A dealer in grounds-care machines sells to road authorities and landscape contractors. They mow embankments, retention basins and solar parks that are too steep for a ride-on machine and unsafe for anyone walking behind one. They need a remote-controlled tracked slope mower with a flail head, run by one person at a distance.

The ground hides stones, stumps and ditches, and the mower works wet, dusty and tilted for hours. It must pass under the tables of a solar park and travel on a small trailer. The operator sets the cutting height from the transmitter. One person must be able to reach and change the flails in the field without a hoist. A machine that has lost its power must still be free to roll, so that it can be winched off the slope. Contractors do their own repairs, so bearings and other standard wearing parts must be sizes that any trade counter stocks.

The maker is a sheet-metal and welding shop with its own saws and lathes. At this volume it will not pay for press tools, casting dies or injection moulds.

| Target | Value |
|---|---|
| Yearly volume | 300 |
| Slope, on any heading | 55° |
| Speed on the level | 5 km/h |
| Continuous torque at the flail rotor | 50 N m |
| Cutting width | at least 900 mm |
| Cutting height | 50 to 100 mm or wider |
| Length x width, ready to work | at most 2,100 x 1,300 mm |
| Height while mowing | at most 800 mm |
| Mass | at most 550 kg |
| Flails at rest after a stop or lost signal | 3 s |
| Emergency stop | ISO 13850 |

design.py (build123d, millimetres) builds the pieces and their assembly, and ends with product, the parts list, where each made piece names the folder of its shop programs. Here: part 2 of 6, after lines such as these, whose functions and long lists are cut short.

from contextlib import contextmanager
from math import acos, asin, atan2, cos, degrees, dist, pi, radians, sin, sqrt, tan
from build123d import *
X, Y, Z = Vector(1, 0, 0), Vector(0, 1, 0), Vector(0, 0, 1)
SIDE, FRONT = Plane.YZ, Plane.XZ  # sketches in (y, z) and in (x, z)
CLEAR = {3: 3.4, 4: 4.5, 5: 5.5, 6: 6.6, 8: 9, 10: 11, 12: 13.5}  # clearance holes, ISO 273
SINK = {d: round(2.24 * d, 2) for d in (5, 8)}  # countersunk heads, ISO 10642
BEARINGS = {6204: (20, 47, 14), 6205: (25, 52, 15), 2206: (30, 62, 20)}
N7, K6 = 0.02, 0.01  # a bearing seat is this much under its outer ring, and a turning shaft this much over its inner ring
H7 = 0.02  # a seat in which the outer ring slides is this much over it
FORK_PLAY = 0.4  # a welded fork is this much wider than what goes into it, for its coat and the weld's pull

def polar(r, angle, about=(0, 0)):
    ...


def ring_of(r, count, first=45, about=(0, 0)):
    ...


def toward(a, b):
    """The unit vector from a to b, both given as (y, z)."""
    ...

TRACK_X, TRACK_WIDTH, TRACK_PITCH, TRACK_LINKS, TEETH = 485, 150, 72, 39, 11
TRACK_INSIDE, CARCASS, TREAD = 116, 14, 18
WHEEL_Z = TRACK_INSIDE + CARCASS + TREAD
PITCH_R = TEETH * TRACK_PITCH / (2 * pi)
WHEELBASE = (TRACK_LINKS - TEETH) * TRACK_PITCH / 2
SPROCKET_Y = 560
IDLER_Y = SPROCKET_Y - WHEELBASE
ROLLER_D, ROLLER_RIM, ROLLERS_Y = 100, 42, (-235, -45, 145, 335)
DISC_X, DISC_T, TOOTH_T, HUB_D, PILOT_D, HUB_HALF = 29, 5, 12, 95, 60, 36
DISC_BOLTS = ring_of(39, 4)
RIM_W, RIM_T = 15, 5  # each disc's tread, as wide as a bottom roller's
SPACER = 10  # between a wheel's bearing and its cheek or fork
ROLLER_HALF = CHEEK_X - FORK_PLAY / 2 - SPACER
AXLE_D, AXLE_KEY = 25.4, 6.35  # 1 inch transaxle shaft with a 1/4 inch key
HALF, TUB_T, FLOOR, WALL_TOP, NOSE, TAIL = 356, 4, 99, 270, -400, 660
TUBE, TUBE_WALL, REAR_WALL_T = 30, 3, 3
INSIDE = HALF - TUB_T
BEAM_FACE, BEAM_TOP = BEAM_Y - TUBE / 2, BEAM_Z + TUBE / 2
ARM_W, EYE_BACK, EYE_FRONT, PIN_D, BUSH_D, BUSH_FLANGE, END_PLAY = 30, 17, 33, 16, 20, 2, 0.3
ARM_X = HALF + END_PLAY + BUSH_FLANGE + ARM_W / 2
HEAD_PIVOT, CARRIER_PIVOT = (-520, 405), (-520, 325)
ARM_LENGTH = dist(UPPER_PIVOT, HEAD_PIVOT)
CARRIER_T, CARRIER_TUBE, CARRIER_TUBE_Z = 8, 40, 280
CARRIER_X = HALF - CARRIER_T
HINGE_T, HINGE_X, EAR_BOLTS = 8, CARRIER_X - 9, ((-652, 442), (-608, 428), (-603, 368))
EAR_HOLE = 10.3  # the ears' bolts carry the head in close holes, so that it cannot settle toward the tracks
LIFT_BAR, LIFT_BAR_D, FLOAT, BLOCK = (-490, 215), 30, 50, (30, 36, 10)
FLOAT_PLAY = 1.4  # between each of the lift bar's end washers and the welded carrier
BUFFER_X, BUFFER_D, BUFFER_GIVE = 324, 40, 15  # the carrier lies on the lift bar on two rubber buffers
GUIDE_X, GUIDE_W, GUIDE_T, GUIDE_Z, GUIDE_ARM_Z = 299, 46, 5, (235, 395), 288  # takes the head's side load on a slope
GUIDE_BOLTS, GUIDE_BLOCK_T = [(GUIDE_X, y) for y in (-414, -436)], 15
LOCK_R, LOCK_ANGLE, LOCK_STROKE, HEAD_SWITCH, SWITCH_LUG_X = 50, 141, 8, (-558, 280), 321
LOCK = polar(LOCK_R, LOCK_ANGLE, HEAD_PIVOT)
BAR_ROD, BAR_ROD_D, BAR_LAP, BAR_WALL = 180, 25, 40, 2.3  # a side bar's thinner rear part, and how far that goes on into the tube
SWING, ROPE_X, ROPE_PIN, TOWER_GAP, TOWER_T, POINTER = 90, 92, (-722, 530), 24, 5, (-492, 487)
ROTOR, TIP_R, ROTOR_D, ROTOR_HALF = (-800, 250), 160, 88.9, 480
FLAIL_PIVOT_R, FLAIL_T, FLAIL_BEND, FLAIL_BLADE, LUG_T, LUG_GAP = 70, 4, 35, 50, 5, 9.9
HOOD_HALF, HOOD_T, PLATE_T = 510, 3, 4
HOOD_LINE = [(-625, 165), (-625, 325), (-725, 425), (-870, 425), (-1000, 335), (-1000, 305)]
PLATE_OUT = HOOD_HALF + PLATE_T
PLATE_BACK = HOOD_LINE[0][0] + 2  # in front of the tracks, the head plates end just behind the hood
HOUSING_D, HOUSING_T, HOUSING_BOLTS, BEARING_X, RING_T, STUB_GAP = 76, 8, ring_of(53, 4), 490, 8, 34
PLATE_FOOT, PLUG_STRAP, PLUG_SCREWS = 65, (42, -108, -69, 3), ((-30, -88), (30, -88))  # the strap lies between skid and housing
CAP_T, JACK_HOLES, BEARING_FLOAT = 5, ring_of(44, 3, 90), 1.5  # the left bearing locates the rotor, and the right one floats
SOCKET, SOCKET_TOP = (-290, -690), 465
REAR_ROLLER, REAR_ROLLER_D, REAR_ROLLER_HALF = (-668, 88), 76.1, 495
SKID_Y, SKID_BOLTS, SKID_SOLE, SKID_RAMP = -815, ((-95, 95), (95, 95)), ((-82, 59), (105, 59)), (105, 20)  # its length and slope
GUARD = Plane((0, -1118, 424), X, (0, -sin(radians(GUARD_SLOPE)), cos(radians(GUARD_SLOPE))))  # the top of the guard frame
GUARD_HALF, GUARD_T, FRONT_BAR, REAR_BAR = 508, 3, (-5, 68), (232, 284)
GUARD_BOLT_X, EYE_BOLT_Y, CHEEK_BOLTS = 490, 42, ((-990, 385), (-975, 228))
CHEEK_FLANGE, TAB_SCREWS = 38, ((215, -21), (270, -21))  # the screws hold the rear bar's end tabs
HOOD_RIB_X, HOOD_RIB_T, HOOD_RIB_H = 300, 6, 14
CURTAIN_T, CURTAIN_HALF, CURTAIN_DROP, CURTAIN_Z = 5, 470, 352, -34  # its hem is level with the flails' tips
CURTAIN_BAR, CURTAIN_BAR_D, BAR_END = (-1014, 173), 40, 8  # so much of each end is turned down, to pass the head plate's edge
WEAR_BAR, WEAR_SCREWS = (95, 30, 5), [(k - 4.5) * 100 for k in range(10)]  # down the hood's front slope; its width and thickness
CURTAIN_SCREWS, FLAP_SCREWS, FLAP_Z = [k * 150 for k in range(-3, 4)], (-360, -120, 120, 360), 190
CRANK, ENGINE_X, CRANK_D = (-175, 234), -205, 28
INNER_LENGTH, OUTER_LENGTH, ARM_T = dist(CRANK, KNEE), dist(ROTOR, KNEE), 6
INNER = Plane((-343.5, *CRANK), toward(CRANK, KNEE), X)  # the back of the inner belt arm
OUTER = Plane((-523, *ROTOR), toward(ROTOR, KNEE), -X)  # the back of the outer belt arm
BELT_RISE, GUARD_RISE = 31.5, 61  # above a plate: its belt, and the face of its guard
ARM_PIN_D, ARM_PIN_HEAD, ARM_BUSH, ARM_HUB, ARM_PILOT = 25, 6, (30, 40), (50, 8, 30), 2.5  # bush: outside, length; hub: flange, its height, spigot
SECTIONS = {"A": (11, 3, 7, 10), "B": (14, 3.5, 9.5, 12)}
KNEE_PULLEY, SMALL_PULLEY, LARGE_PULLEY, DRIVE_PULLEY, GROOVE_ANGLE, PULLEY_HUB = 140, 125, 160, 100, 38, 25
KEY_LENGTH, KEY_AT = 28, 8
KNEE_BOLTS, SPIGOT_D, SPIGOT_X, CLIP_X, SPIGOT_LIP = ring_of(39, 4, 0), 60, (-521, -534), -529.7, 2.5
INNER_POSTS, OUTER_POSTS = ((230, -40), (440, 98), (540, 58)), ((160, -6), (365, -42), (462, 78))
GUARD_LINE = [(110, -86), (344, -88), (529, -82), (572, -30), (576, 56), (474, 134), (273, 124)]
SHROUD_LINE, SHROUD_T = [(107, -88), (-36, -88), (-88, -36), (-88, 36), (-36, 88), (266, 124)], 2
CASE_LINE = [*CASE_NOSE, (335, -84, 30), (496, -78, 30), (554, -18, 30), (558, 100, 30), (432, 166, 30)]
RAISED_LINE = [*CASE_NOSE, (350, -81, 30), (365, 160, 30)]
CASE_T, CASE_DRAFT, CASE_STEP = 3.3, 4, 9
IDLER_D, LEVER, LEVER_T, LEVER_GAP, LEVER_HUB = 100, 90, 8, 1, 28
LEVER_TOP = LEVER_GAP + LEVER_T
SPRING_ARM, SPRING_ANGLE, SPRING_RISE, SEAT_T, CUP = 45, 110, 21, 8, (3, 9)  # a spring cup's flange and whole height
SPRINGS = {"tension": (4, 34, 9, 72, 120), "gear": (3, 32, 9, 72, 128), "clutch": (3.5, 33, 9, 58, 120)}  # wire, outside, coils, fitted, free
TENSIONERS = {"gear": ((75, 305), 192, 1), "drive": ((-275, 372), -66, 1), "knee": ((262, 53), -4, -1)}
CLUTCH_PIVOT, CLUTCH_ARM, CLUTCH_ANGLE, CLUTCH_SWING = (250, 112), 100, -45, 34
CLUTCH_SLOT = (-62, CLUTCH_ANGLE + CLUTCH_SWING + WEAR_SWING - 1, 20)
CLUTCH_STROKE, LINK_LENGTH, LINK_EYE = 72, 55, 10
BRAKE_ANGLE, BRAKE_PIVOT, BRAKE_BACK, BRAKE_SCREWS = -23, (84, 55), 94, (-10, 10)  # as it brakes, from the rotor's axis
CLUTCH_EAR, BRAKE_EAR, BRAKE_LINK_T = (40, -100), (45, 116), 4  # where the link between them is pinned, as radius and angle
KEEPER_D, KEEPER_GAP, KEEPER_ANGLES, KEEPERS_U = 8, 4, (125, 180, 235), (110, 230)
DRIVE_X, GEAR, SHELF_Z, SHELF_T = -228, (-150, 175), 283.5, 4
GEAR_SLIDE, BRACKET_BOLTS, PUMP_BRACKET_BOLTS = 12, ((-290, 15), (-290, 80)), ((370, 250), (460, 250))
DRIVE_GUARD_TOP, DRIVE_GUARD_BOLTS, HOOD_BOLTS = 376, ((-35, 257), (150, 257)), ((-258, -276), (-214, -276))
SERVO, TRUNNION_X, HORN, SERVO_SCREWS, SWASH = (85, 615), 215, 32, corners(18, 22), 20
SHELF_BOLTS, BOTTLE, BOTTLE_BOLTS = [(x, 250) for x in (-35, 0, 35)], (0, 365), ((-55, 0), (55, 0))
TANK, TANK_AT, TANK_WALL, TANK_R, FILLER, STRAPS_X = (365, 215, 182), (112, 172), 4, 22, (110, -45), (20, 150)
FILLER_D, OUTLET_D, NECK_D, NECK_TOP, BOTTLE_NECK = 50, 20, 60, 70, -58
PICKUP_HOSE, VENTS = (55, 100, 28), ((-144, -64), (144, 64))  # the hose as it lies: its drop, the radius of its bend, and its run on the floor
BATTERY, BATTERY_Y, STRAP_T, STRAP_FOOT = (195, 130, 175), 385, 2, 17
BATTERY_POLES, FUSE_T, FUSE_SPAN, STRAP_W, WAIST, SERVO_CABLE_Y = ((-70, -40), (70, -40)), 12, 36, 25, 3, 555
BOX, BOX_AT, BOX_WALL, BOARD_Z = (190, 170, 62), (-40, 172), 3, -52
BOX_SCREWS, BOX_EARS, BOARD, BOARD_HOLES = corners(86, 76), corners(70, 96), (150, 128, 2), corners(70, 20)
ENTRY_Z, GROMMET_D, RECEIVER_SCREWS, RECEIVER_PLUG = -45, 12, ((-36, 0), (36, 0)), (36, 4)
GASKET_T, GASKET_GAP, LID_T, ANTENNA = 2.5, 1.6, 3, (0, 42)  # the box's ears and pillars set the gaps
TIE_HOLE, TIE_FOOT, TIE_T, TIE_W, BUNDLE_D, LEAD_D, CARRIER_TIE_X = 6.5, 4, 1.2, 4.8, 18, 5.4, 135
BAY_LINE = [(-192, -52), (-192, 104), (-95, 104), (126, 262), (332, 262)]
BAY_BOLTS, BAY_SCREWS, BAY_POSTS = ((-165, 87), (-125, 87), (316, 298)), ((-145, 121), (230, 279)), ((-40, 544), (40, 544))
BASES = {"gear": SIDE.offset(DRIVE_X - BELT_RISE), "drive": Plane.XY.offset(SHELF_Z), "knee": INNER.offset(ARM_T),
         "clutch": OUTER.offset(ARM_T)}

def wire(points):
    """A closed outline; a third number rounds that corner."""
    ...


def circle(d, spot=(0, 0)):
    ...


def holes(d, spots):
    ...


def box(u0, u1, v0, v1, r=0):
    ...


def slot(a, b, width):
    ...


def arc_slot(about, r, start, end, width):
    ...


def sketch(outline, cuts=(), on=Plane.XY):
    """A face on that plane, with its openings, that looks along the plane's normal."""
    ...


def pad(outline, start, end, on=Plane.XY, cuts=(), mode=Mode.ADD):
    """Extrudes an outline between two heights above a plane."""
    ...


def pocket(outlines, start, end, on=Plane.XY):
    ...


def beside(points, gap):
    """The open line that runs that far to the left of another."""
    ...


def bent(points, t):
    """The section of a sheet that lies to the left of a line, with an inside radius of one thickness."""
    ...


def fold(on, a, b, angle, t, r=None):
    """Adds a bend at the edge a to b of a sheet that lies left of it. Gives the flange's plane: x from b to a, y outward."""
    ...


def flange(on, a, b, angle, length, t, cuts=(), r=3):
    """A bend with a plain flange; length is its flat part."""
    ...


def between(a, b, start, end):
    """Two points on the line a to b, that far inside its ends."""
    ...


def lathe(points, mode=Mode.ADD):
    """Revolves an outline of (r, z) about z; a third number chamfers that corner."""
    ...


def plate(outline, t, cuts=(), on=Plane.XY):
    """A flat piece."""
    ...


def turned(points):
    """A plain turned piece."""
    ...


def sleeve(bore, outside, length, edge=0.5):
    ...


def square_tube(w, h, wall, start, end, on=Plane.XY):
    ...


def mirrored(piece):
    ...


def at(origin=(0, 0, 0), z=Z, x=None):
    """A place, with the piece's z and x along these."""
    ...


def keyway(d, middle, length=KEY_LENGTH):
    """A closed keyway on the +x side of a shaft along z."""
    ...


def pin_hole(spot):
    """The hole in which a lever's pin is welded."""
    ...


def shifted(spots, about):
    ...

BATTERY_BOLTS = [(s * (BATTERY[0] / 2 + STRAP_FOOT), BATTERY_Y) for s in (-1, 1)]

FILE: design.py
def wheel_bore(half):
    """The inside of a wheel on two 6204 bearings, from +z to -z."""
    _, d, w = BEARINGS[6204]
    r = (d - N7) / 2
    return [(r, half, 0.8), (r, half - w), (20.5, half - w), (20.5, w - half), (r, w - half), (r, -half, 0.8)]


def make_bottom_roller():
    r, h = ROLLER_D / 2, ROLLER_HALF
    half = [(26, DISC_X), (r, DISC_X), (r, ROLLER_RIM, 1), (31, ROLLER_RIM), (31, h, 1)]
    return turned([*((u, -z, *edge) for u, z, *edge in half[::-1]), *half, *wheel_bore(h)])


def wheel_axle(wheel_half):
    (d, _, w), half = BEARINGS[6204], wheel_half + SPACER
    with BuildPart() as part:
        lathe([(0, -half), (d / 2, -half, 0.8), (d / 2, w - wheel_half), (12.5, w - wheel_half), (12.5, wheel_half - w),
               (d / 2, wheel_half - w), (d / 2, half, 0.8), (0, half)])
        pocket([circle(10)], half - 20, half)
        pocket([circle(10)], -half, 20 - half)
    return part.part


def make_roller_axle():
    return wheel_axle(ROLLER_HALF)


def make_idler_axle():
    return wheel_axle(HUB_HALF)


def make_idler_hub():
    r, p = HUB_D / 2, PILOT_D / 2
    with BuildPart() as part:
        lathe([(p, -HUB_HALF, 1), (p, -DISC_X), (r, -DISC_X, 1), (r, DISC_X, 1), (p, DISC_X), (p, HUB_HALF, 1), *wheel_bore(HUB_HALF)])
        pocket(holes(8, DISC_BOLTS), DISC_X - 15, DISC_X)
        pocket(holes(8, DISC_BOLTS), -DISC_X, 15 - DISC_X)
    return part.part


def make_wheel_disc():
    return plate(circle(2 * (TRACK_INSIDE - RIM_T)), DISC_T, [circle(PILOT_D + 0.3), *holes(CLEAR[8], DISC_BOLTS)])


def make_wheel_rim():  # a hoop of round-edged flat bar
    with BuildPart() as part:
        revolve(sketch(box(TRACK_INSIDE - RIM_T, TRACK_INSIDE, 0, RIM_W, 1), on=FRONT), Axis.Z)
    return part.part


def make_sprocket():
    root, tip, outline = TRACK_INSIDE - 1, TRACK_INSIDE + CARCASS - 1, []
    for k in range(TEETH):
        a = 90 + k * 360 / TEETH
        outline += [(*polar(root, a - 7.5), 4), (*polar(tip, a - 4), 4), (*polar(tip, a + 4), 4), (*polar(root, a + 7.5), 4)]
    return plate(outline, TOOTH_T, [circle(PILOT_D + 0.3), *holes(CLEAR[8], DISC_BOLTS), *holes(42, ring_of(82, 8, 0))])


def make_sprocket_hub():
    r, p, h = HUB_D / 2, PILOT_D / 2, DISC_X + DISC_T
    with BuildPart() as part:
        lathe([(AXLE_D / 2, -h, 0.5), (p, -h, 1), (p, -DISC_X), (r, -DISC_X, 1), (r, -TOOTH_T / 2, 1), (p, -TOOTH_T / 2), (p, h, 1),
               (AXLE_D / 2, h, 0.5)])
        pocket([box(0, AXLE_D / 2 + 3, -AXLE_KEY / 2, AXLE_KEY / 2), *holes(CLEAR[8], DISC_BOLTS)], -h, h)
    return part.part


def make_sprocket_spacer():
    with BuildPart() as part:
        lathe([(PILOT_D / 2 + 0.1, 0, 0.5), (HUB_D / 2, 0, 1), (HUB_D / 2, DISC_X - TOOTH_T / 2, 1),
               (PILOT_D / 2 + 0.1, DISC_X - TOOTH_T / 2, 0.5)])
        pocket(holes(CLEAR[8], DISC_BOLTS), 0, DISC_X)
    return part.part


def make_axle_washer():
    return plate(circle(40), 4, [circle(CLEAR[10])])


# Lift linkage
def eye():
    with BuildPart() as part:
        pad(box(-17.5, 17.5, -ARM_W / 2, ARM_W / 2), -EYE_BACK, EYE_FRONT)
        pocket([circle(BUSH_D)], -ARM_W, ARM_W, FRONT)
    return part.part


def make_arm_eye():
    return eye()


def make_bar_eye():
    return eye()


def make_lift_arm():
    with BuildPart() as part:
        square_tube(TUBE, TUBE, TUBE_WALL, 0, ARM_LENGTH - 2 * EYE_FRONT)
    return part.part


def make_side_bar():
    return plate(circle(30), ARM_LENGTH - 2 * EYE_FRONT - BAR_ROD, [circle(30 - 2 * BAR_WALL)])


def make_bar_rod():
    return plate(circle(BAR_ROD_D), BAR_ROD + BAR_LAP)


PIN_HEAD_X = ARM_X + ARM_W / 2 + 0.4
GRIPS = {"long": PIN_HEAD_X - INSIDE + TUBE, "middle": PIN_HEAD_X - HINGE_X + 0.3, "short": PIN_HEAD_X - CARRIER_X, "actuator": 33.8,
         "lever": ARM_T + ARM_W + 2 * END_PLAY}


def pin(d, grip, groove, clip):
    """A headed pin, its shank along -z, with a groove for a DIN 6799 clip."""
    r, end = d / 2 - 0.02, -grip - clip - 3.5
    return turned([(0, end), (r, end, 1), (r, -grip - clip), (groove / 2, -grip - clip), (groove / 2, -grip), (r, -grip), (r, 0),
                   (d * 0.625 + 1, 0), (d * 0.625 + 1, 4, 1), (0, 4)])


def make_long_pin():
    return pin(PIN_D, GRIPS["long"], 12, 1.35)


def make_head_pin():
    return pin(PIN_D, GRIPS["middle"], 12, 1.35)


def make_short_pin():
    return pin(PIN_D, GRIPS["short"], 12, 1.35)


ARM_PIN_FOOT = INNER.origin.X - ARM_HUB[1] + ARM_PILOT
ARM_PIN_LENGTH = ARM_PIN_FOOT + INSIDE + ARM_BUSH[1] + END_PLAY


def make_belt_arm_pin():  # an M12 screw through it clamps it in the inner arm's hub
    r, bore, top = ARM_PIN_D / 2 - 0.02, CLEAR[12] / 2, ARM_PIN_LENGTH + ARM_PIN_HEAD
    return turned([(bore, 0), (r, 0, 0.3), (r, ARM_PIN_LENGTH), (17, ARM_PIN_LENGTH), (17, top, 1), (bore, top)])


def make_pivot_hub():  # welded to the inner arm's back, flush with its face
    d, height, spigot_d = ARM_HUB
    r, floor = (ARM_PIN_D + H7) / 2, height - ARM_PILOT
    return turned([(6, -ARM_T), (spigot_d / 2, -ARM_T, 1), (spigot_d / 2, 0), (d / 2, 0), (d / 2, height, 1),
                   (r, height, 0.3), (r, floor), (6, floor)])


def make_lever_pin():
    return pin(PIN_D, GRIPS["lever"], 12, 1.35)


def make_actuator_pin():
    return pin(12, GRIPS["actuator"], 9, 1.15)


def make_carrier_plate():
    (y, z), (u, v), (p, q) = HEAD_PIVOT, LIFT_BAR, LOCK
    w, h = BLOCK[0] / 2 + 0.3, BLOCK[1] / 2
    outline = [(p - 19, q + 18, 15), (p - 19, q - 12, 12), (y - 27, z - 8, 15), (y - 27, 252, 8), (u - 30, v - FLOAT - 32, 12),
               (u + 30, v - FLOAT - 32, 12), (u + 30, v + 55, 20), (y + 25, 315, 20), (y + 25, z + 25, 22), (p + 12, q + 18, 15)]
    cuts = [*holes(PIN_D + 0.3, (HEAD_PIVOT, CARRIER_PIVOT)), box(u - w, u + w, v - FLOAT - h, v + h + BUFFER_GIVE, 1), circle(12, LOCK)]
    return plate(outline, CARRIER_T, [*cuts, circle(10.5, (y, CARRIER_TUBE_Z))], SIDE)


CARRIER_BACK, CARRIER_UNDER = HEAD_PIVOT[0] + CARRIER_TUBE / 2, CARRIER_TUBE_Z - CARRIER_TUBE / 2


def make_buffer_seat():
    w, rear = CARRIER_X - BUFFER_X, LIFT_BAR[0] + BUFFER_D / 2
    return plate([(-w, CARRIER_BACK), (w, CARRIER_BACK), (w, rear, 2), (-w, rear, 2)], 8, [circle(8, (0, LIFT_BAR[0]))])


def make_side_guide():
    w, web = GUIDE_W / 2, BEAM_FACE - GUIDE_T
    return plate(bent([(-w, web - 45), (-w, web), (w, web), (w, web - 45)], GUIDE_T), GUIDE_Z[1] - GUIDE_Z[0])


def make_guide_arm():
    x, tip = GUIDE_X, GUIDE_BOLTS[0][1] + 11
    outline = [(x - 25, CARRIER_BACK), (x + 41, CARRIER_BACK), (x + 19, -448, 20), (x + 19, tip, 4), (x - 19, tip, 4), (x - 19, -448, 20)]
    return plate(outline, 8, holes(CLEAR[8], GUIDE_BOLTS))


def make_guide_block():
    w = GUIDE_W / 2 - 0.4
    return plate(box(GUIDE_X - w, GUIDE_X + w, -450, -400, 6), GUIDE_BLOCK_T, holes(CLEAR[8], GUIDE_BOLTS))


def make_switch_lug():
    (y, z), face = HEAD_SWITCH, HEAD_PIVOT[0] - CARRIER_TUBE / 2
    return plate([(face, z - 14), (face, z + 14), (y - 14, z + 14, 12), (y - 14, z - 14, 12)], 6, [circle(12, HEAD_SWITCH)], SIDE)


def make_float_block():
    w, h, t = BLOCK
    return plate(box(-w / 2, w / 2, -h / 2, h / 2, 3), t, [circle(10.3)])


def make_carrier_tube():
    with BuildPart() as part:
        square_tube(CARRIER_TUBE, CARRIER_TUBE, 3, -CARRIER_X, CARRIER_X)
        pocket([circle(TIE_HOLE, (0, CARRIER_TIE_X))], -CARRIER_TUBE, 0, FRONT)
    return part.part


LIFT_BAR_HALF = HALF + FLOAT_PLAY - BLOCK[2]


def make_lift_bar():
    return tapped_bar(LIFT_BAR_D, LIFT_BAR_HALF, 10, 20)


# Head
HOOD_FRONT = Plane((0, *HOOD_LINE[3]), -X, toward(*HOOD_LINE[3:5]).cross(X))  # y runs down the slope, and z outward


def make_hood():
    with BuildPart() as part:
        pad(bent(HOOD_LINE, HOOD_T), -HOOD_HALF, HOOD_HALF, SIDE)
        pocket(holes(CLEAR[6], [(x, FLAP_Z) for x in FLAP_SCREWS]), -HOOD_LINE[0][0], HOOD_T - HOOD_LINE[0][0], FRONT)
        pocket(holes(CLEAR[6], [(x, WEAR_BAR[0]) for x in WEAR_SCREWS]), -HOOD_T - 0.5, 0.5, HOOD_FRONT)
    return part.part


def make_hood_rib():  # the right one lies under the guard plate
    (rear, z), (front, _) = HOOD_LINE[2:4]
    return plate([(front + 3, z), (rear - 3, z), (rear - 3, z + HOOD_RIB_H, 5), (front + 3, z + 5, 2)], HOOD_RIB_T, on=SIDE)


def make_wear_bar():  # inside the hood, where the cut strikes it
    (y, width, t), half = WEAR_BAR, WEAR_SCREWS[-1] + 30
    return plate(box(-half, half, y - width / 2, y + width / 2, 3), t, holes(6, [(x, y) for x in WEAR_SCREWS]))


def head_plate(slotted):
    y, z = ROTOR
    outline = [(-1012, 205, 15), (-915, PLATE_FOOT, 30), (PLATE_BACK, PLATE_FOOT, 20), (PLATE_BACK, 245, 60), (-576, 322, 40), (-590, 376, 60),
               (-645, 424, 80), (-725, 454, 120), (-835, 460, 120), (-940, 436, 80), (-1012, 400, 10)]
    bolts = shifted(HOUSING_BOLTS, ROTOR) + shifted(SKID_BOLTS, (SKID_Y, 0)) + list(CHEEK_BOLTS)
    with BuildPart() as part:
        pad(outline, 0, PLATE_T, SIDE, [circle(HOUSING_D + 0.3, ROTOR), circle(CLEAR[10], REAR_ROLLER), *holes(CLEAR[8], bolts)])
        if slotted:  # lets the rotor's drive end in from below
            pocket([box(y - STUB_GAP / 2, y + STUB_GAP / 2, 0, z), *holes(5, shifted(PLUG_SCREWS, ROTOR))], 0, PLATE_T, SIDE)
    return part.part


def make_left_head_plate():
    return head_plate(False)


def make_right_head_plate():
    return head_plate(True)


def make_slot_filler():  # shuts the right head plate's slot, flush with both its faces
    w = STUB_GAP / 2 - 0.3
    with BuildPart() as part:
        pad(box(-w, w, PLATE_FOOT - ROTOR[1], -STUB_GAP / 2), 0, PLATE_T, SIDE)
        pocket([circle(HOUSING_D + 0.6)], 0, PLATE_T, SIDE)
    return part.part


def make_filler_strap():  # plug welded to the filler
    w, low, high, t = PLUG_STRAP
    return plate(box(-w, w, low, high, 5), t, [*holes(CLEAR[5], PLUG_SCREWS), circle(12, (0, PLUG_SCREWS[0][1]))], SIDE)


def make_bearing_ring():  # takes a housing's screws and keeps grass off the stub
    with BuildPart() as part:
        pad(circle(132), 0, RING_T, SIDE, [circle(HOUSING_D + 0.3), *holes(8, HOUSING_BOLTS)])
        pocket([box(-STUB_GAP / 2, STUB_GAP / 2, -70, 0)], 0, RING_T, SIDE)
    return part.part


def make_head_ear():
    back, bend, top = HOOD_LINE[:3]
    return plate([top, bend, (back[0], 270), (-585, 300, 10), (-575, 400, 30), (-600, 462, 30), (-665, 472, 30), (-715, 445, 10)], HINGE_T,
                 holes(EAR_HOLE, EAR_BOLTS), SIDE)


def make_hinge_plate():
    y, z = HEAD_PIVOT
    heel = y - CARRIER_TUBE / 2
    outline = [(heel, CARRIER_TUBE_Z - 14, 3), (heel, 358, 10), (y + 23, z - 20, 16), (y + 23, z + 22, 16), (-600, 452, 30),
               (-670, 464, 12), (-680, 432, 12), (-620, 352, 20), (-575, CARRIER_TUBE_Z - 14, 8)]
    lock = circle(8.5, polar(LOCK_R, LOCK_ANGLE + SWING, HEAD_PIVOT))
    return plate(outline, HINGE_T, [circle(BUSH_D, HEAD_PIVOT), *holes(EAR_HOLE, EAR_BOLTS), lock], SIDE)


def make_tower_plate():
    _, bend, top = HOOD_LINE[:3]
    outline = [(-800, top[1]), top, bend, (-505, 348, 8), (*POINTER, 2), (-690, 470, 12), (-690, 565), (-765, 565)]
    return plate(outline, TOWER_T, [circle(CLEAR[10], ROPE_PIN), wire([(-650, 445, 8), (-605, 360, 8), (-526, 372, 8), (-517, 458, 8)])],
                 SIDE)


def make_tower_cap():
    w = TOWER_GAP / 2 + TOWER_T
    return plate(box(-w - 4, w + 4, -769, -692, 4), TOWER_T, holes(9, [(0, y) for y in (-750, -730, -710)]))


def make_rope_thimble():
    low, high = FORK_PLAY / 2, TOWER_GAP - FORK_PLAY / 2
    return turned([(5.25, low, 0.5), (15, low, 0.5), (15, 8), (11, 8), (11, 16), (15, 16), (15, high, 0.5), (5.25, high, 0.5)])


def make_tower_disc():
    return plate(circle(60), 3, [circle(CLEAR[10])])


SOCKET_FOOT = sum(HOOD_LINE[1]) - SOCKET[1]  # on the hood's back, which slopes at 45 degrees


def make_hood_socket():
    with BuildPart() as part:
        square_tube(50, 50, 3, -30, SOCKET_TOP - SOCKET_FOOT)
        split(bisect_by=Plane((0, 0, 0), z_dir=Y + Z))
    return part.part


def make_skid():
    """The left runner, set in two slots. Its sole is folded in under the head plate, and turns up in front to ride over stones."""
    (knee, heel), (length, slope) = SKID_SOLE, SKID_RAMP
    toe = polar(length, 180 - slope, knee)
    with BuildPart() as part:
        pad([toe, knee, heel, (120, 75, 8), (120, 132, 12), (toe[0] + 14, 132, 12)], 0, PLATE_T, SIDE,
            [slot((y, z - 6), (y, z + 20), CLEAR[8]) for y, z in SKID_BOLTS])
        for a, b in ((toe, knee), (knee, heel)):
            flange(SIDE, *between(a, b, 0.5, 0.5), -90, 32, PLATE_T, r=3)
    return part.part


def make_right_skid():
    return mirrored(make_skid())


def guard_point(y, z):
    return tuple(GUARD.from_local_coords((0, y, z)))[1:]


def make_left_guard_cheek():
    """It has a flange over the guard frame, and two along its front edge, the upper one behind the front bar."""
    edge = FRONT_BAR[0] + GUARD_T + 2 * PLATE_T
    rear, front, knee, toe = guard_point(REAR_BAR[1], -2 * PLATE_T), guard_point(edge, -2 * PLATE_T), guard_point(edge, -96), (-1042, 152)
    outline = [rear, front, knee, toe, (-925, 152, 12), (-898, 205, 12), (-945, 276, 15), (-925, 323, 15), (-968, 412, 10),
               (*guard_point(150, -33), 10), (*guard_point(REAR_BAR[1], -31), 4)]
    bolts = [*CHEEK_BOLTS, *(guard_point(*spot) for spot in TAB_SCREWS)]
    with BuildPart() as part:
        pad(outline, 0, PLATE_T, SIDE, [*holes(CLEAR[8], bolts), circle(CLEAR[10], CURTAIN_BAR), *holes(12.5, ((-1062, 372), (-1022, 420))),
                                         slot((-973, 254), (-948, 312), 6), slot((-1046, 361), (-1050, 395), 6)])
        for ends in ((rear, front, 0, 1), (front, knee, 6, 4), (knee, toe, 4, 1)):
            flange(SIDE, *between(*ends), -90, CHEEK_FLANGE, PLATE_T, r=6)
        pocket([circle(CLEAR[12], (GUARD_BOLT_X - PLATE_OUT, EYE_BOLT_Y))], -PLATE_T, 0, GUARD)
        pocket([circle(CLEAR[6], (GUARD_BOLT_X - PLATE_OUT, CURTAIN_Z))], -edge, -FRONT_BAR[0], Plane(GUARD.location * FRONT.location))
    return part.part


def make_right_guard_cheek():
    return mirrored(make_left_guard_cheek())


def make_front_bar():
    front, rear = FRONT_BAR
    with BuildPart() as part:
        pad(bent([(rear, -PLATE_T), (front, -PLATE_T), (front, CURTAIN_Z - 16)], GUARD_T), -GUARD_HALF, GUARD_HALF, SIDE)
        pocket(holes(CLEAR[12], [(s * GUARD_BOLT_X, EYE_BOLT_Y) for s in (-1, 1)]), -PLATE_T - GUARD_T, 0)
        pocket(holes(CLEAR[6], [(x, CURTAIN_Z) for x in (-GUARD_BOLT_X, *CURTAIN_SCREWS, GUARD_BOLT_X)]), -front - GUARD_T, -front, FRONT)
    return part.part


def make_rear_bar():
    front, rear = REAR_BAR
    with BuildPart() as part:
        pad(bent([(rear, -26), (rear, -PLATE_T), (front, -PLATE_T), (front, -26)], GUARD_T), -GUARD_HALF, GUARD_HALF, SIDE)
    return part.part


def make_bar_tab():
    return plate(box(TAB_SCREWS[0][0] - 12, REAR_BAR[1], -31, -2 * PLATE_T, 2), PLATE_OUT - GUARD_HALF, holes(8, TAB_SCREWS), SIDE)


def make_guard_plate():
    return plate([(-400, FRONT_BAR[1] - 15), (-158, FRONT_BAR[1] - 15), (-46, REAR_BAR[0]), (-400, REAR_BAR[0])], GUARD_T)


def make_guard_strap():
    return plate(box(-7, 7, FRONT_BAR[1] - 15, REAR_BAR[0]), GUARD_T)


def make_strap_bridge():
    return plate(box(-26, 26, REAR_BAR[0] + 6, REAR_BAR[1] + 22, 3), GUARD_T, [box(-12, 12, REAR_BAR[0] + 16, REAR_BAR[1] + 10, 3)])


def make_curtain():
    """A rubber sheet, slit into flaps from below. Under the cheeks' flanges it widens."""
    top, wide = CURTAIN_Z + 20, HOOD_HALF - 2
    side = [(CURTAIN_HALF, top), (CURTAIN_HALF, -290, 5), (wide, -290, 5), (wide, -CURTAIN_DROP)]
    outline = [(-x, *rest) for x, *rest in side]
    for k in range(1, 10):
        x = wide * (k / 5 - 1)
        outline += [(x - 1.5, -CURTAIN_DROP), (x - 1.5, -120, 1.5), (x + 1.5, -120, 1.5), (x + 1.5, -CURTAIN_DROP)]
    return plate(outline + side[::-1], CURTAIN_T, holes(CLEAR[6], [(x, CURTAIN_Z) for x in CURTAIN_SCREWS]), FRONT)


def tapped_bar(d, half, thread, depth):
    with BuildPart() as part:
        pad(circle(d), -half, half)
        pocket([circle(thread)], half - depth, half)
        pocket([circle(thread)], -half, depth - half)
    return part.part


def make_curtain_bar():  # solid, quenched and tempered
    with BuildPart() as part:
        add(tapped_bar(CURTAIN_BAR_D, PLATE_OUT, 10, 24))
        for start in (-PLATE_OUT, PLATE_OUT - BAR_END):
            pad(circle(CURTAIN_BAR_D + 2), start, start + BAR_END, cuts=[circle(CURTAIN_BAR_D - 1)], mode=Mode.SUBTRACT)
    return part.part


def make_curtain_strip():
    return plate(box(-CURTAIN_HALF, CURTAIN_HALF, CURTAIN_Z - 16, CURTAIN_Z + 18, 3), 3,
                 holes(CLEAR[6], [(x, CURTAIN_Z) for x in CURTAIN_SCREWS]), FRONT)


def make_rear_flap():
    return plate(box(-390, 390, 138, FLAP_Z + 14), CURTAIN_T, holes(CLEAR[6], [(x, FLAP_Z) for x in FLAP_SCREWS]), FRONT)


def make_flap_strip():
    return plate(box(-390, 390, FLAP_Z - 12, FLAP_Z + 12, 3), 3, holes(CLEAR[6], [(x, FLAP_Z) for x in FLAP_SCREWS]), FRONT)


def make_rotor_tube():
    return plate(circle(ROTOR_D), 2 * ROTOR_HALF, [circle(ROTOR_D - 10)])


GRIND = 0.2  # left on the rotor's journals, which are ground in line after welding


def stub_root(stock, beyond):
    """What both rotor stubs share, up to the end of the 2206's seat; z = 0 is the tube's end."""
    d, _, w = BEARINGS[2206]
    r, seat = (d + K6) / 2 + stock, BEARING_X - ROTOR_HALF
    plug = [(0, -8), (ROTOR_D / 2 - 5.2, -8, 1), (ROTOR_D / 2 - 5.2, 0), (ROTOR_D / 2 - 0.45, 0), (ROTOR_D / 2 - 0.45, 4, 0.5)]
    return [*plug, (18.5, 4), (18.5, seat), (r, seat), (r, seat + w + beyond, 0.5 + stock)], seat + w + beyond


def make_free_stub(stock=0):  # a screw and washer clamp the bearing on it
    root, end = stub_root(stock, -0.5)
    with BuildPart() as part:
        lathe([*root, (0, end)])
        pocket([circle(10)], end - 23, end)
    return part.part


BELT_TWO_X = OUTER.origin.X - ARM_T - BELT_RISE
BELT_ONE_X = INNER.origin.X + ARM_T + BELT_RISE


def make_drive_stub(stock=0):
    root, seat = stub_root(stock, 0.5)
    belt = -BELT_TWO_X - ROTOR_HALF
    with BuildPart() as part:
        lathe([*root, (12.5 + stock, seat), (12.5 + stock, belt + 13, 1 + stock), (0, belt + 13)])
        keyway(25, belt - KEY_AT)
    return part.part


def make_flail_lug():
    r, half = ROTOR_D / 2, 19
    foot = sqrt(r * r - half * half)
    with BuildPart() as part:
        pad([(foot, -half), (FLAIL_PIVOT_R + 15, -14, 13), (FLAIL_PIVOT_R + 15, 14, 13), (foot, half)], 0, LUG_T,
            cuts=[circle(10.3, (FLAIL_PIVOT_R, 0))])
        pocket([circle(ROTOR_D)], 0, LUG_T)
    return part.part


def make_balance_weight():  # 45 g
    with BuildPart() as part:
        pad(box(ROTOR_D / 2 - 8, ROTOR_D / 2 + 16, -20, 20, 3), 0, 8)
        pocket([circle(ROTOR_D)], 0, 8)
    return part.part


def make_flail_bush():
    return sleeve(10.2, 15, LUG_GAP - FORK_PLAY, 0.5)


BLADE_HALF, SHANK_HALF, BEVEL_ANGLE, BEVEL_LAND, FLAIL_R = 20, 14, 35, 0.8, 8

BLADE_DROP = FLAIL_BLADE * cos(radians(FLAIL_BEND)) + (FLAIL_R + FLAIL_T) * sin(radians(FLAIL_BEND))
SHANK = sqrt(TIP_R**2 - BLADE_HALF**2) - FLAIL_PIVOT_R - BLADE_DROP  # from the bend to the pivot


def flail_blank():
    w, s, t = BLADE_HALF, SHANK_HALF, FLAIL_T
    with BuildPart() as part:
        pad([(-w, -FLAIL_BLADE), (w, -FLAIL_BLADE), (w, -12), (s, -2), (s, 0), (-s, 0), (-s, -2), (-w, -12)], 0, t)
        shank = fold(Plane.XY, (s, 0), (-s, 0), FLAIL_BEND, t, FLAIL_R)
        pad([(0, 0), (2 * s, 0), (2 * s, SHANK + s + 2, s), (0, SHANK + s + 2, s)], 0, t, shank, [circle(15.5, (s, SHANK))])
    return part.part


def make_flail():
    """A reversible flail. Its blade lies in the xy plane and is bevelled along both edges."""
    w, run = BLADE_HALF, (FLAIL_T - BEVEL_LAND) / tan(radians(BEVEL_ANGLE))
    with BuildPart() as part:
        add(flail_blank())
        pocket([wire([(k * w, BEVEL_LAND), (k * w, FLAIL_T), (k * (w - run), FLAIL_T)]) for k in (-1, 1)], 0, FLAIL_BLADE, FRONT)
    return part.part


def flail_pivot():
    """In the flail: the middle of its hole on the shank's back, with x toward the rotor's axis."""
    way, up = Vector(0, *polar(1, FLAIL_BEND)), Vector(0, *polar(1, FLAIL_BEND + 90))
    return at((Z - up) * (FLAIL_R + FLAIL_T) + way * SHANK, up, way)


# In a rotor bearing's housing z = 0 is the head plate's outside
SEAT_R, SEAT_Z = (BEARINGS[2206][1] + H7) / 2, (BEARING_X - PLATE_OUT, BEARING_X + BEARINGS[2206][2] - PLATE_OUT)
HOUSING_PILOT = [(HOUSING_D / 2, SEAT_Z[0] - 4, 1), (HOUSING_D / 2, 0), (66, 0)]


def make_free_housing():
    """The bearing goes in from outside, up to a lip."""
    with BuildPart() as part:
        lathe([(27, SEAT_Z[0] - 4, 0.5), *HOUSING_PILOT, (66, HOUSING_T, 1), (SEAT_R, HOUSING_T, 0.8), (SEAT_R, SEAT_Z[0]), (27, SEAT_Z[0])])
        pocket(holes(CLEAR[8], HOUSING_BOLTS), 0, HOUSING_T)
    return part.part


def make_bearing_cover():
    """Its spigot holds the outer ring against the lip; three tapped holes jack it off."""
    r, end = SEAT_R - 0.1, SEAT_Z[1] + 0.1 - HOUSING_T
    with BuildPart() as part:
        lathe([(0, 0), (24, 0), (24, end, 0.5), (r, end, 0.5), (r, 0), (66, 0), (66, CAP_T, 0.5), (0, CAP_T)])
        pocket(holes(CLEAR[8], HOUSING_BOLTS) + holes(6, JACK_HOLES), 0, CAP_T)
    return part.part


SPIGOT_BORE = BEARINGS[6205][1] + H7


def spigot(shoulder):
    """The end on which the outer belt arm swings, with a groove for a DIN 471 ring of 60."""
    r, groove, end = SPIGOT_D / 2 - 0.03, shoulder + SPIGOT_X[0] - CLIP_X, shoulder + SPIGOT_X[0] - SPIGOT_X[1]
    lip = [(r, end + SPIGOT_LIP, 0.5), (SPIGOT_BORE / 2, end + SPIGOT_LIP, 0.5)]
    return [(r, shoulder), (r, groove), (28.5, groove), (28.5, groove + 2.15), (r, groove + 2.15), *lip], end


def make_drive_housing():
    floor, face = SEAT_Z[1] + BEARING_FLOAT, -SPIGOT_X[0] - PLATE_OUT
    inside = [(16, floor + 3), (27, floor + 3), (27, floor), (SEAT_R, floor), (SEAT_R, SEAT_Z[0] - 4, 0.8)]
    nose, end = spigot(face)
    with BuildPart() as part:
        lathe([*inside, *HOUSING_PILOT, (66, face, 0.5), *nose, (SPIGOT_BORE / 2, end), (16, end, 0.5)])
        with Locations([(*spot, face) for spot in HOUSING_BOLTS]):
            CounterSinkHole(CLEAR[8] / 2, SINK[8] / 2, counter_sink_angle=90)
    return part.part


def make_roller_tube():
    return plate(circle(REAR_ROLLER_D), 2 * REAR_ROLLER_HALF, [circle(REAR_ROLLER_D - 6.4)])


def make_roller_cap():
    _, d, w = BEARINGS[6204]
    r, seat = REAR_ROLLER_D / 2, (d - N7) / 2
    return turned([(0, -15), (r - 3.4, -15, 1), (r - 3.4, 0), (r - 0.45, 0), (r - 0.45, 5, 0.5), (seat, 5, 0.8), (seat, 5 - w),
                   (20.5, 5 - w), (20.5, 2 - w), (0, 2 - w)])


def make_roller_stub():
    d, _, w = BEARINGS[6204]
    out = HOOD_HALF - FORK_PLAY / 2 - REAR_ROLLER_HALF - 5
    with BuildPart() as part:
        lathe([(0, -w), (d / 2, -w, 0.8), (d / 2, 0), (13.5, 0), (13.5, out, 0.5), (0, out)])
        pocket([circle(10)], -w, out)
    return part.part


# Belt arms and idlers
def make_inner_arm():
    outline = [(-39, -94, 20), (120, -94, 20), (344, -84, 20), (526, -76, 20), (565, -28, 20), (569, 53, 20), (472, 127, 15),
               (425, 108, 20), (284, 104, 10), (269, 128, 4), (-39, 94, 20), (-94, 39, 20), (-94, -39, 20)]
    cuts = [circle(SPIGOT_D + 0.3, (INNER_LENGTH, 0)), *holes(CLEAR[8], shifted(KNEE_BOLTS, (INNER_LENGTH, 0))),
            *holes(CLEAR[6], INNER_POSTS), pin_hole(TENSIONERS["knee"][0]), circle(ARM_HUB[2] + 0.3)]
    return plate(outline, ARM_T, cuts)


def make_crank_shroud():
    return plate(bent(SHROUD_LINE, SHROUD_T), GUARD_RISE - 2.5)


def inset(points, gap):
    """A closed anticlockwise outline with rounded corners, moved inward."""
    line = beside([points[-1], *points, points[0]], gap)[1:-1]
    left = [(b[0] - a[0]) * (c[1] - b[1]) > (b[1] - a[1]) * (c[0] - b[0]) for a, b,
            c in zip([points[-1], *points], points, [*points[1:], points[0]])]
    return [(*p, max(4, old[2] - (gap if turn else -gap))) for p, old, turn in zip(line, points, left)]


def turned_by(spot, angle, about=(0, 0)):
    return polar(spot[1], angle + 90, polar(spot[0], angle, about))


BRAKE_AT = turned_by(BRAKE_PIVOT, BRAKE_ANGLE)
# The keepers hold the slack belt to the rotor's pulley, so that it lifts out of the driving one
KEEPER_R = LARGE_PULLEY / 2 + SECTIONS["B"][1] + KEEPER_GAP + KEEPER_D / 2
KEEPERS = [*(polar(KEEPER_R, angle) for angle in KEEPER_ANGLES),
           *((u, u * (LARGE_PULLEY - SMALL_PULLEY) / 2 / OUTER_LENGTH - KEEPER_R) for u in KEEPERS_U)]


def make_outer_arm():
    cuts = [*holes(SPIGOT_D + 4, ((0, 0), (OUTER_LENGTH, 0))), *holes(CLEAR[6], OUTER_POSTS), *holes(6, KEEPERS), pin_hole(CLUTCH_PIVOT),
            pin_hole(BRAKE_AT), circle(8, (370, 8)), arc_slot(CLUTCH_PIVOT, CLUTCH_ARM, *CLUTCH_SLOT)]
    return plate(inset(CASE_LINE, CASE_T + 1), ARM_T, cuts)


def case_body(wall, low):
    """The belt cover's outside, or with a wall its inside: a drafted tub with a rounded rim and a raised lower half."""
    lean, top = tan(radians(CASE_DRAFT)), GUARD_RISE + ARM_T - CASE_STEP
    rim = beside([(low * lean, low), *((z * lean + cut, z) for z, cut in ((top - 11, 0), (top - 5, 2), (top - 1.5, 5.5), (top, 10))),
                  (50, top)], -wall)[:-1]
    ramp = beside([(15, top - 1), (29, top + CASE_STEP), (50, top + CASE_STEP)], -wall)[:-1]
    with BuildPart() as part:
        for line, sections in ((CASE_LINE, rim), (RAISED_LINE, ramp)):
            loft([sketch(inset(line, gap), on=Plane.XY.offset(z)) for gap, z in sections], ruled=True)
    return part.part


def make_belt_cover():
    with BuildPart() as part:
        add(case_body(0, 0))
        add(case_body(CASE_T, -1), mode=Mode.SUBTRACT)
        pocket(holes(CLEAR[6], OUTER_POSTS), GUARD_RISE - 15, GUARD_RISE + ARM_T)
    return part.part


def make_belt_guard():
    """Its face lies over the crank shroud too, and has a slot for the crankshaft: it slides off along the arm."""
    t, line, shroud = 1.5, beside(GUARD_LINE, 3), [(*p, 4) for p in beside(SHROUD_LINE, SHROUD_T)[::-1]]
    mouth, w = shroud[2][0], CRANK_D / 2 + 2
    face = [(shroud[0][0], line[-1][1]), *shroud[:3], (mouth, w, 4), (w, w, w), (w, -w, w), (mouth, -w, 4), *shroud[3:-1],
            shroud[-1][:2], (shroud[-1][0], line[0][1])]
    face[1] = face[1][:2]
    with BuildPart() as part:
        pad(line + face, 0, t, cuts=[circle(20, (INNER_LENGTH + 10, 8)), *holes(CLEAR[6], INNER_POSTS)])
        for a, b in zip(line, line[1:]):
            flange(Plane.XY, *between(a, b, 0.5, 0.5), -90, GUARD_RISE - 2 * t - 1, t, r=1)
    return part.part


POST_LENGTHS = {"inner": GUARD_RISE - 1.5, "outer": GUARD_RISE - CASE_T, "short": GUARD_RISE - CASE_T - CASE_STEP,
                "bay": DRIVE_GUARD_TOP - SHELF_Z}


def post(kind):
    h = POST_LENGTHS[kind]
    with BuildPart() as part:
        pad(circle(14), 0, h)
        pocket([circle(6)], 0, 14)
        pocket([circle(6)], h - 14, h)
    return part.part


def make_guard_post():
    return post("inner")


def make_cover_post():
    return post("outer")


def make_short_post():
    return post("short")


def make_bay_post():
    return post("bay")


def make_knee_tube():
    """It carries the cross shaft on two 6205 bearings; z = 0 is the inner arm's back, and z points outboard."""
    d, w = SPIGOT_BORE, BEARINGS[6205][2]
    shoulder = INNER.origin.X - SPIGOT_X[0]
    nose, end = spigot(shoulder)
    inside = [(d / 2, end - w), (22.5, end - w), (22.5, w - 4), (d / 2, w - 4), (d / 2, -4, 0.5)]
    with BuildPart() as part:
        lathe([(SPIGOT_D / 2, -4, 0.5), (SPIGOT_D / 2, 0), (HUB_D / 2, 0, 0.5), (HUB_D / 2, 10, 0.5), (32.5, 10), (32.5, shoulder), *nose,
               *inside])
        pocket(holes(8, KNEE_BOLTS), 0, 10)
    return part.part


def make_cross_shaft():
    w, one, two = BEARINGS[6205][2], INNER.origin.X - BELT_ONE_X, INNER.origin.X - BELT_TWO_X
    a, b = w - 4, INNER.origin.X - SPIGOT_X[1] - w
    r = (BEARINGS[6205][0] + K6) / 2
    with BuildPart() as part:
        lathe([(0, one - 13), (r, one - 13, 1), (r, a), (15, a), (15, b), (r, b), (r, two + 13, 1), (0, two + 13)])
        keyway(25, one + KEY_AT)
        keyway(25, two - KEY_AT)
    return part.part


def make_tension_lever():
    """The idler's arm lies along x. The spring's seat is welded flush with the other arm's straight edge."""
    arm = [(*turned_by(spot, -SPRING_ANGLE), r) for spot, r in (((24, 0), 2), ((62, 0), 3), ((62, 16), 6))]
    outline = [*arm, (22, -22, 15), (LEVER + 14, -13, 12), (LEVER + 14, 13, 12), (-24, 23, 20), (-24, -17, 12)]
    return plate(outline, LEVER_T, [circle(LEVER_HUB + 0.3), circle(10.2, (LEVER, 0))])


def make_lever_hub():
    return sleeve(BUSH_D, LEVER_HUB, ARM_W)


def make_clutch_lever():
    u, v = polar(*CLUTCH_EAR)
    outline = [(u - 13, v - 12, 11), (u + 12, v - 12, 11), (26, -20, 20), (CLUTCH_ARM + 17, -17, 16), (CLUTCH_ARM + 17, 17, 16), (-22, 22, 20)]
    return plate(outline, LEVER_T, [circle(LEVER_HUB + 0.3), circle(PIN_D + 0.3, (CLUTCH_ARM, 0)), circle(6, (u, v))])


LINK_Z = -ARM_T - SPRING_RISE  # the clutch cable runs behind the outer arm


def make_cable_pin():
    """Welded into the clutch lever: the idler is screwed to its top, and the spring link hangs on its foot."""
    r, eye = PIN_D / 2, LINK_Z - LINK_EYE / 2 - END_PLAY
    with BuildPart() as part:
        lathe([(0, eye - 4.5), (5.98, eye - 4.5, 1), (5.98, eye - 1.15), (4.5, eye - 1.15), (4.5, eye), (5.98, eye),
               (5.98, LINK_Z + LINK_EYE / 2), (r, LINK_Z + LINK_EYE / 2), (r, LEVER_TOP, 0.5), (0, LEVER_TOP)])
        pocket([circle(10)], LEVER_TOP - 20, LEVER_TOP)
    return part.part


BRAKE_TAB = (BRAKE_BACK - BRAKE_PIVOT[0], -BRAKE_PIVOT[1])  # on the brake lever: the middle of the block's back


def make_brake_lever():
    (u, v), (x, y) = polar(*BRAKE_EAR), BRAKE_TAB
    outline = [(x - 12, y - 20, 6), (x + SEAT_T, y - 20, 2), (x + SEAT_T, y + 22, 2), (23, -18, 8), (23, 16, 20), (u + 7, v + 15, 10),
               (u - 16, v + 4, 10), (-23, -12, 20)]
    return plate(outline, LEVER_T, [circle(LEVER_HUB + 0.3), circle(6, (u, v))])


def make_brake_tab():  # the block is screwed to its underside, and the spring bears on its top
    with BuildPart() as part:
        pad([(-18, LEVER_TOP), (18, LEVER_TOP), (18, BELT_RISE + 9, 4), (-18, BELT_RISE + 9, 4)], 0, SEAT_T, cuts=[circle(8, (0, SPRING_RISE))])
        with Locations([(x, BELT_RISE, SEAT_T) for x in BRAKE_SCREWS]):
            CounterSinkHole(CLEAR[5] / 2, SINK[5] / 2, counter_sink_angle=90)
    return part.part


def clutch_ear(swing):
    return polar(CLUTCH_EAR[0], CLUTCH_ANGLE + CLUTCH_EAR[1] + swing, CLUTCH_PIVOT)


BRAKE_LINK = dist(clutch_ear(CLUTCH_SWING), polar(BRAKE_EAR[0], BRAKE_ANGLE + BRAKE_EAR[1], BRAKE_AT))


def brake_lifted():
    """The brake lever's angle while the clutch is in."""
    (u, v), r = clutch_ear(0), BRAKE_EAR[0]
    span = dist((u, v), BRAKE_AT)
    return degrees(atan2(v - BRAKE_AT[1], u - BRAKE_AT[0]) + acos((span**2 + r**2 - BRAKE_LINK**2) / (2 * span * r))) - BRAKE_EAR[1]


def make_brake_link():
    ends = (0, 0), (BRAKE_LINK, 0)
    return plate(slot(*ends, 18), BRAKE_LINK_T, holes(8.3, ends))


def make_idler_bracket():
    face, foot = BASES["gear"].offset(-ARM_T), FLOOR + 2 * ARM_T
    outline = [(-5, foot), (100, foot), (110, 270, 30), (196, 315, 8), (196, 358, 8), (52, 358, 15), (-5, 270, 15)]
    with BuildPart() as part:
        pad(outline, 0, ARM_T, face, [pin_hole(TENSIONERS["gear"][0]), slot((47, 165), (47, 225), 50)])
        flange(face, (-5, foot), (100, foot), -90, 34, ARM_T, r=8)
        pocket(holes(CLEAR[8], BRACKET_BOLTS), FLOOR, FLOOR + ARM_T)
    return part.part


def make_pump_bracket():  # carries the pump belt's tensioner
    face, edge, (front, rear) = BASES["drive"].offset(-ARM_T), 2 * ARM_T - INSIDE, (350, 485)
    with BuildPart() as part:
        pad([(edge, front), (-255, front, 15), (-255, 395, 15), (-305, rear, 8), (edge, rear)], 0, ARM_T, face, [pin_hole(TENSIONERS["drive"][0])])
        flange(face, (edge, rear), (edge, front), -90, 36, ARM_T, r=8)
        pocket(holes(8, PUMP_BRACKET_BOLTS), -INSIDE, ARM_T - INSIDE, SIDE)
    return part.part


def make_drive_guard():  # over the gear belt, from the tub's wall to the bay wall
    t, (front, rear) = 1.5, (-85, 212)
    wall, top = SIDE.offset(-INSIDE), DRIVE_GUARD_TOP - 2 * t
    outline = [(-200, 266, 4), (-80, 266, 4), (-60, 244, 4), (rear + 24, 244, 4), (rear + 11, top, 4), (-200, top, 10)]
    with BuildPart() as part:
        pad(outline, 0, t, wall, holes(CLEAR[8], DRIVE_GUARD_BOLTS))
        roof = fold(wall, (rear, top), (front, top), 90, t)
        width = INSIDE - 2 * t + BAY_LINE[0][0] + 2
        pad([(0, 0), (rear - front, 0), (rear - front, width, 4), (0, width, 4)], 0, t, roof)
    return part.part


def make_pulley_hood():  # over the crank drive pulley
    with BuildPart() as part:
        pad(bent([(-290, FLOOR), (-255, FLOOR), (-255, 290), (-90, DRIVE_GUARD_TOP - 6)], 2), -272, -200, SIDE)
        pocket(holes(CLEAR[6], HOOD_BOLTS), FLOOR, FLOOR + 2)
    return part.part


def make_spring_seat():
    return plate([(-12, 0), (12, 0), (12, SPRING_RISE + 11, 4), (-12, SPRING_RISE + 11, 4)], SEAT_T, [circle(8, (0, SPRING_RISE))], FRONT)


def make_spring_cup():
    return turned([(4.5, 0), (17, 0, 0.5), (17, CUP[0]), (12.8, CUP[0]), (12.8, CUP[1], 1), (4.5, CUP[1])])


def coil(kind):
    d, outside, _, fitted, _ = SPRINGS[kind]
    return plate(circle(outside), fitted, [circle(outside - 2 * d)])


def make_tension_spring():
    return coil("tension")


def make_gear_spring():
    return coil("gear")


def make_clutch_spring():
    return coil("clutch")


# Traction drive, tank and control box
def make_drive_shelf():
    back = TAIL - 2 * SHELF_T
    x, y = SERVO
    servos = [cut for u in (-x, x) for cut in (slot((u, y), (u, y - HORN), 20), circle(GROMMET_D, (u, SERVO_CABLE_Y)),
                                               *holes(CLEAR[5], shifted(SERVO_SCREWS, (u, y))))]
    with BuildPart() as part:
        pad([(-122, 530, 10), (122, 530, 10), (122, back), (-122, back)], -SHELF_T, 0, cuts=servos + holes(CLEAR[6], BAY_POSTS))
        pocket([box(u - 3.5, u + 3.5, 520, SERVO_CABLE_Y) for u in (-x, x)], -SHELF_T, 0)  # each lead is laid in from the edge
        flange(Plane.XY.offset(-SHELF_T), (122, back), (-122, back), -90, 42, SHELF_T, r=8)
        pocket(holes(CLEAR[8], shifted(SHELF_BOLTS, (0, -SHELF_Z))), -TAIL, SHELF_T - TAIL, FRONT)
    return part.part


def make_servo_link():
    ends = (0, 0), (TRUNNION_X - SERVO[0], 0)
    return plate(slot(*ends, 18), 3, holes(8.3, ends))


STRAPS = {"tank": (TANK[1] - 2 * WAIST, TANK[2] - WAIST, TANK[1] / 2 + STRAP_FOOT + 11),
          "battery": (BATTERY[0], BATTERY[2], BATTERY[0] / 2 + STRAP_FOOT + 11)}


def strap(width, height, end):
    w = width / 2 + 0.1
    with BuildPart() as part:
        pad(bent([(-end, 0), (-w, 0), (-w, height), (w, height), (w, 0), (end, 0)], STRAP_T), -STRAP_W / 2, STRAP_W / 2, FRONT)
        pocket(holes(CLEAR[6], ((11 - end, 0), (end - 11, 0))), 0, STRAP_T)
    return part.part


def make_tank_strap():
    return strap(*STRAPS["tank"])


def make_battery_strap():
    return strap(*STRAPS["battery"])


def make_battery_tray():
    w, end = BATTERY[1] / 2 + 0.1, STRAPS["battery"][2]
    with BuildPart() as part:
        pad(bent([(w, 25), (w, 0), (-w, 0), (-w, 25)], STRAP_T), -end, end, SIDE)
        pocket(holes(CLEAR[6], shifted(BATTERY_BOLTS, (0, -BATTERY_Y))), -STRAP_T, 0)
    return part.part


def tank_body(wall):
    """The tank's outside, or with a wall its inside. Each strap lies in a waist."""
    w, d, h = TANK[0] / 2 - wall, TANK[1] / 2, TANK[2]
    floor, ramp = STRAP_W / 2 + 0.2 + 0.3 * wall, 4.5
    waists = [(x - TANK_AT[0] + u, deep) for x in STRAPS_X
              for u, deep in ((-floor - ramp, 0), (-floor, WAIST), (floor, WAIST), (floor + ramp, 0))]
    with BuildPart() as part:
        loft([sketch(box(gap - d, d - gap, gap, h - gap, TANK_R + 6 - gap), on=SIDE.offset(x)) for x, deep in [(-w, 0), *waists, (w, 0)]
              for gap in [wall + deep]], ruled=True)
        fillet([edge for edge in part.edges() if abs(edge.center().X) > w - 0.1], TANK_R - wall)
    return part.part


def make_tank():  # 12 litres
    with BuildPart() as part:
        add(tank_body(0))
        add(tank_body(TANK_WALL), mode=Mode.SUBTRACT)
        pocket([circle(FILLER_D, FILLER), *holes(OUTLET_D, ((0, 0), *VENTS))], TANK[2] - 2 * TANK_WALL, TANK[2])
    return part.part


SHIELD_SCREWS = ((0, 20), (0, 180))


def make_heat_shield():
    with BuildPart() as part:
        pad(bent([(44, -22), (22, 1), (-22, 1), (-44, -22)], 1), -215, 10, FRONT)
        pocket(holes(CLEAR[5], SHIELD_SCREWS), 0, 1)
    return part.part


def make_box_lid():
    return plate(box(-BOX[0] / 2, BOX[0] / 2, -BOX[1] / 2, BOX[1] / 2, 8), LID_T,
                 [*holes(CLEAR[5], BOX_SCREWS + list(RECEIVER_SCREWS)), circle(12.3, ANTENNA)])


def make_box_gasket():
    w, d = BOX[0] / 2, BOX[1] / 2
    return plate(box(-w - 2, w + 2, -d - 2, d + 2, 8), GASKET_T, [*holes(12.5, BOX_SCREWS), box(21 - w, w - 21, 8 - d, d - 8, 6)])


def make_control_board():
    return plate(box(-BOARD[0] / 2, BOARD[0] / 2, -BOARD[1] / 2, BOARD[1] / 2), BOARD[2], holes(3.2, BOARD_HOLES))


# Bought units, modelled by their outsides
def track_station(s):
    """A plane on the track's inside, s along it from the top of the sprocket: x across, z outward."""
    arc = TEETH * TRACK_PITCH / 2
    laps, s = divmod(s, arc + WHEELBASE)
    angle = 90 - 180 * laps - degrees(min(s, arc) / PITCH_R)
    y = (IDLER_Y + max(s - arc, 0)) if laps % 2 else (SPROCKET_Y - max(s - arc, 0))
    return Plane((0, *polar(TRACK_INSIDE, angle, (y, WHEEL_Z))), X, (0, *polar(1, angle)))
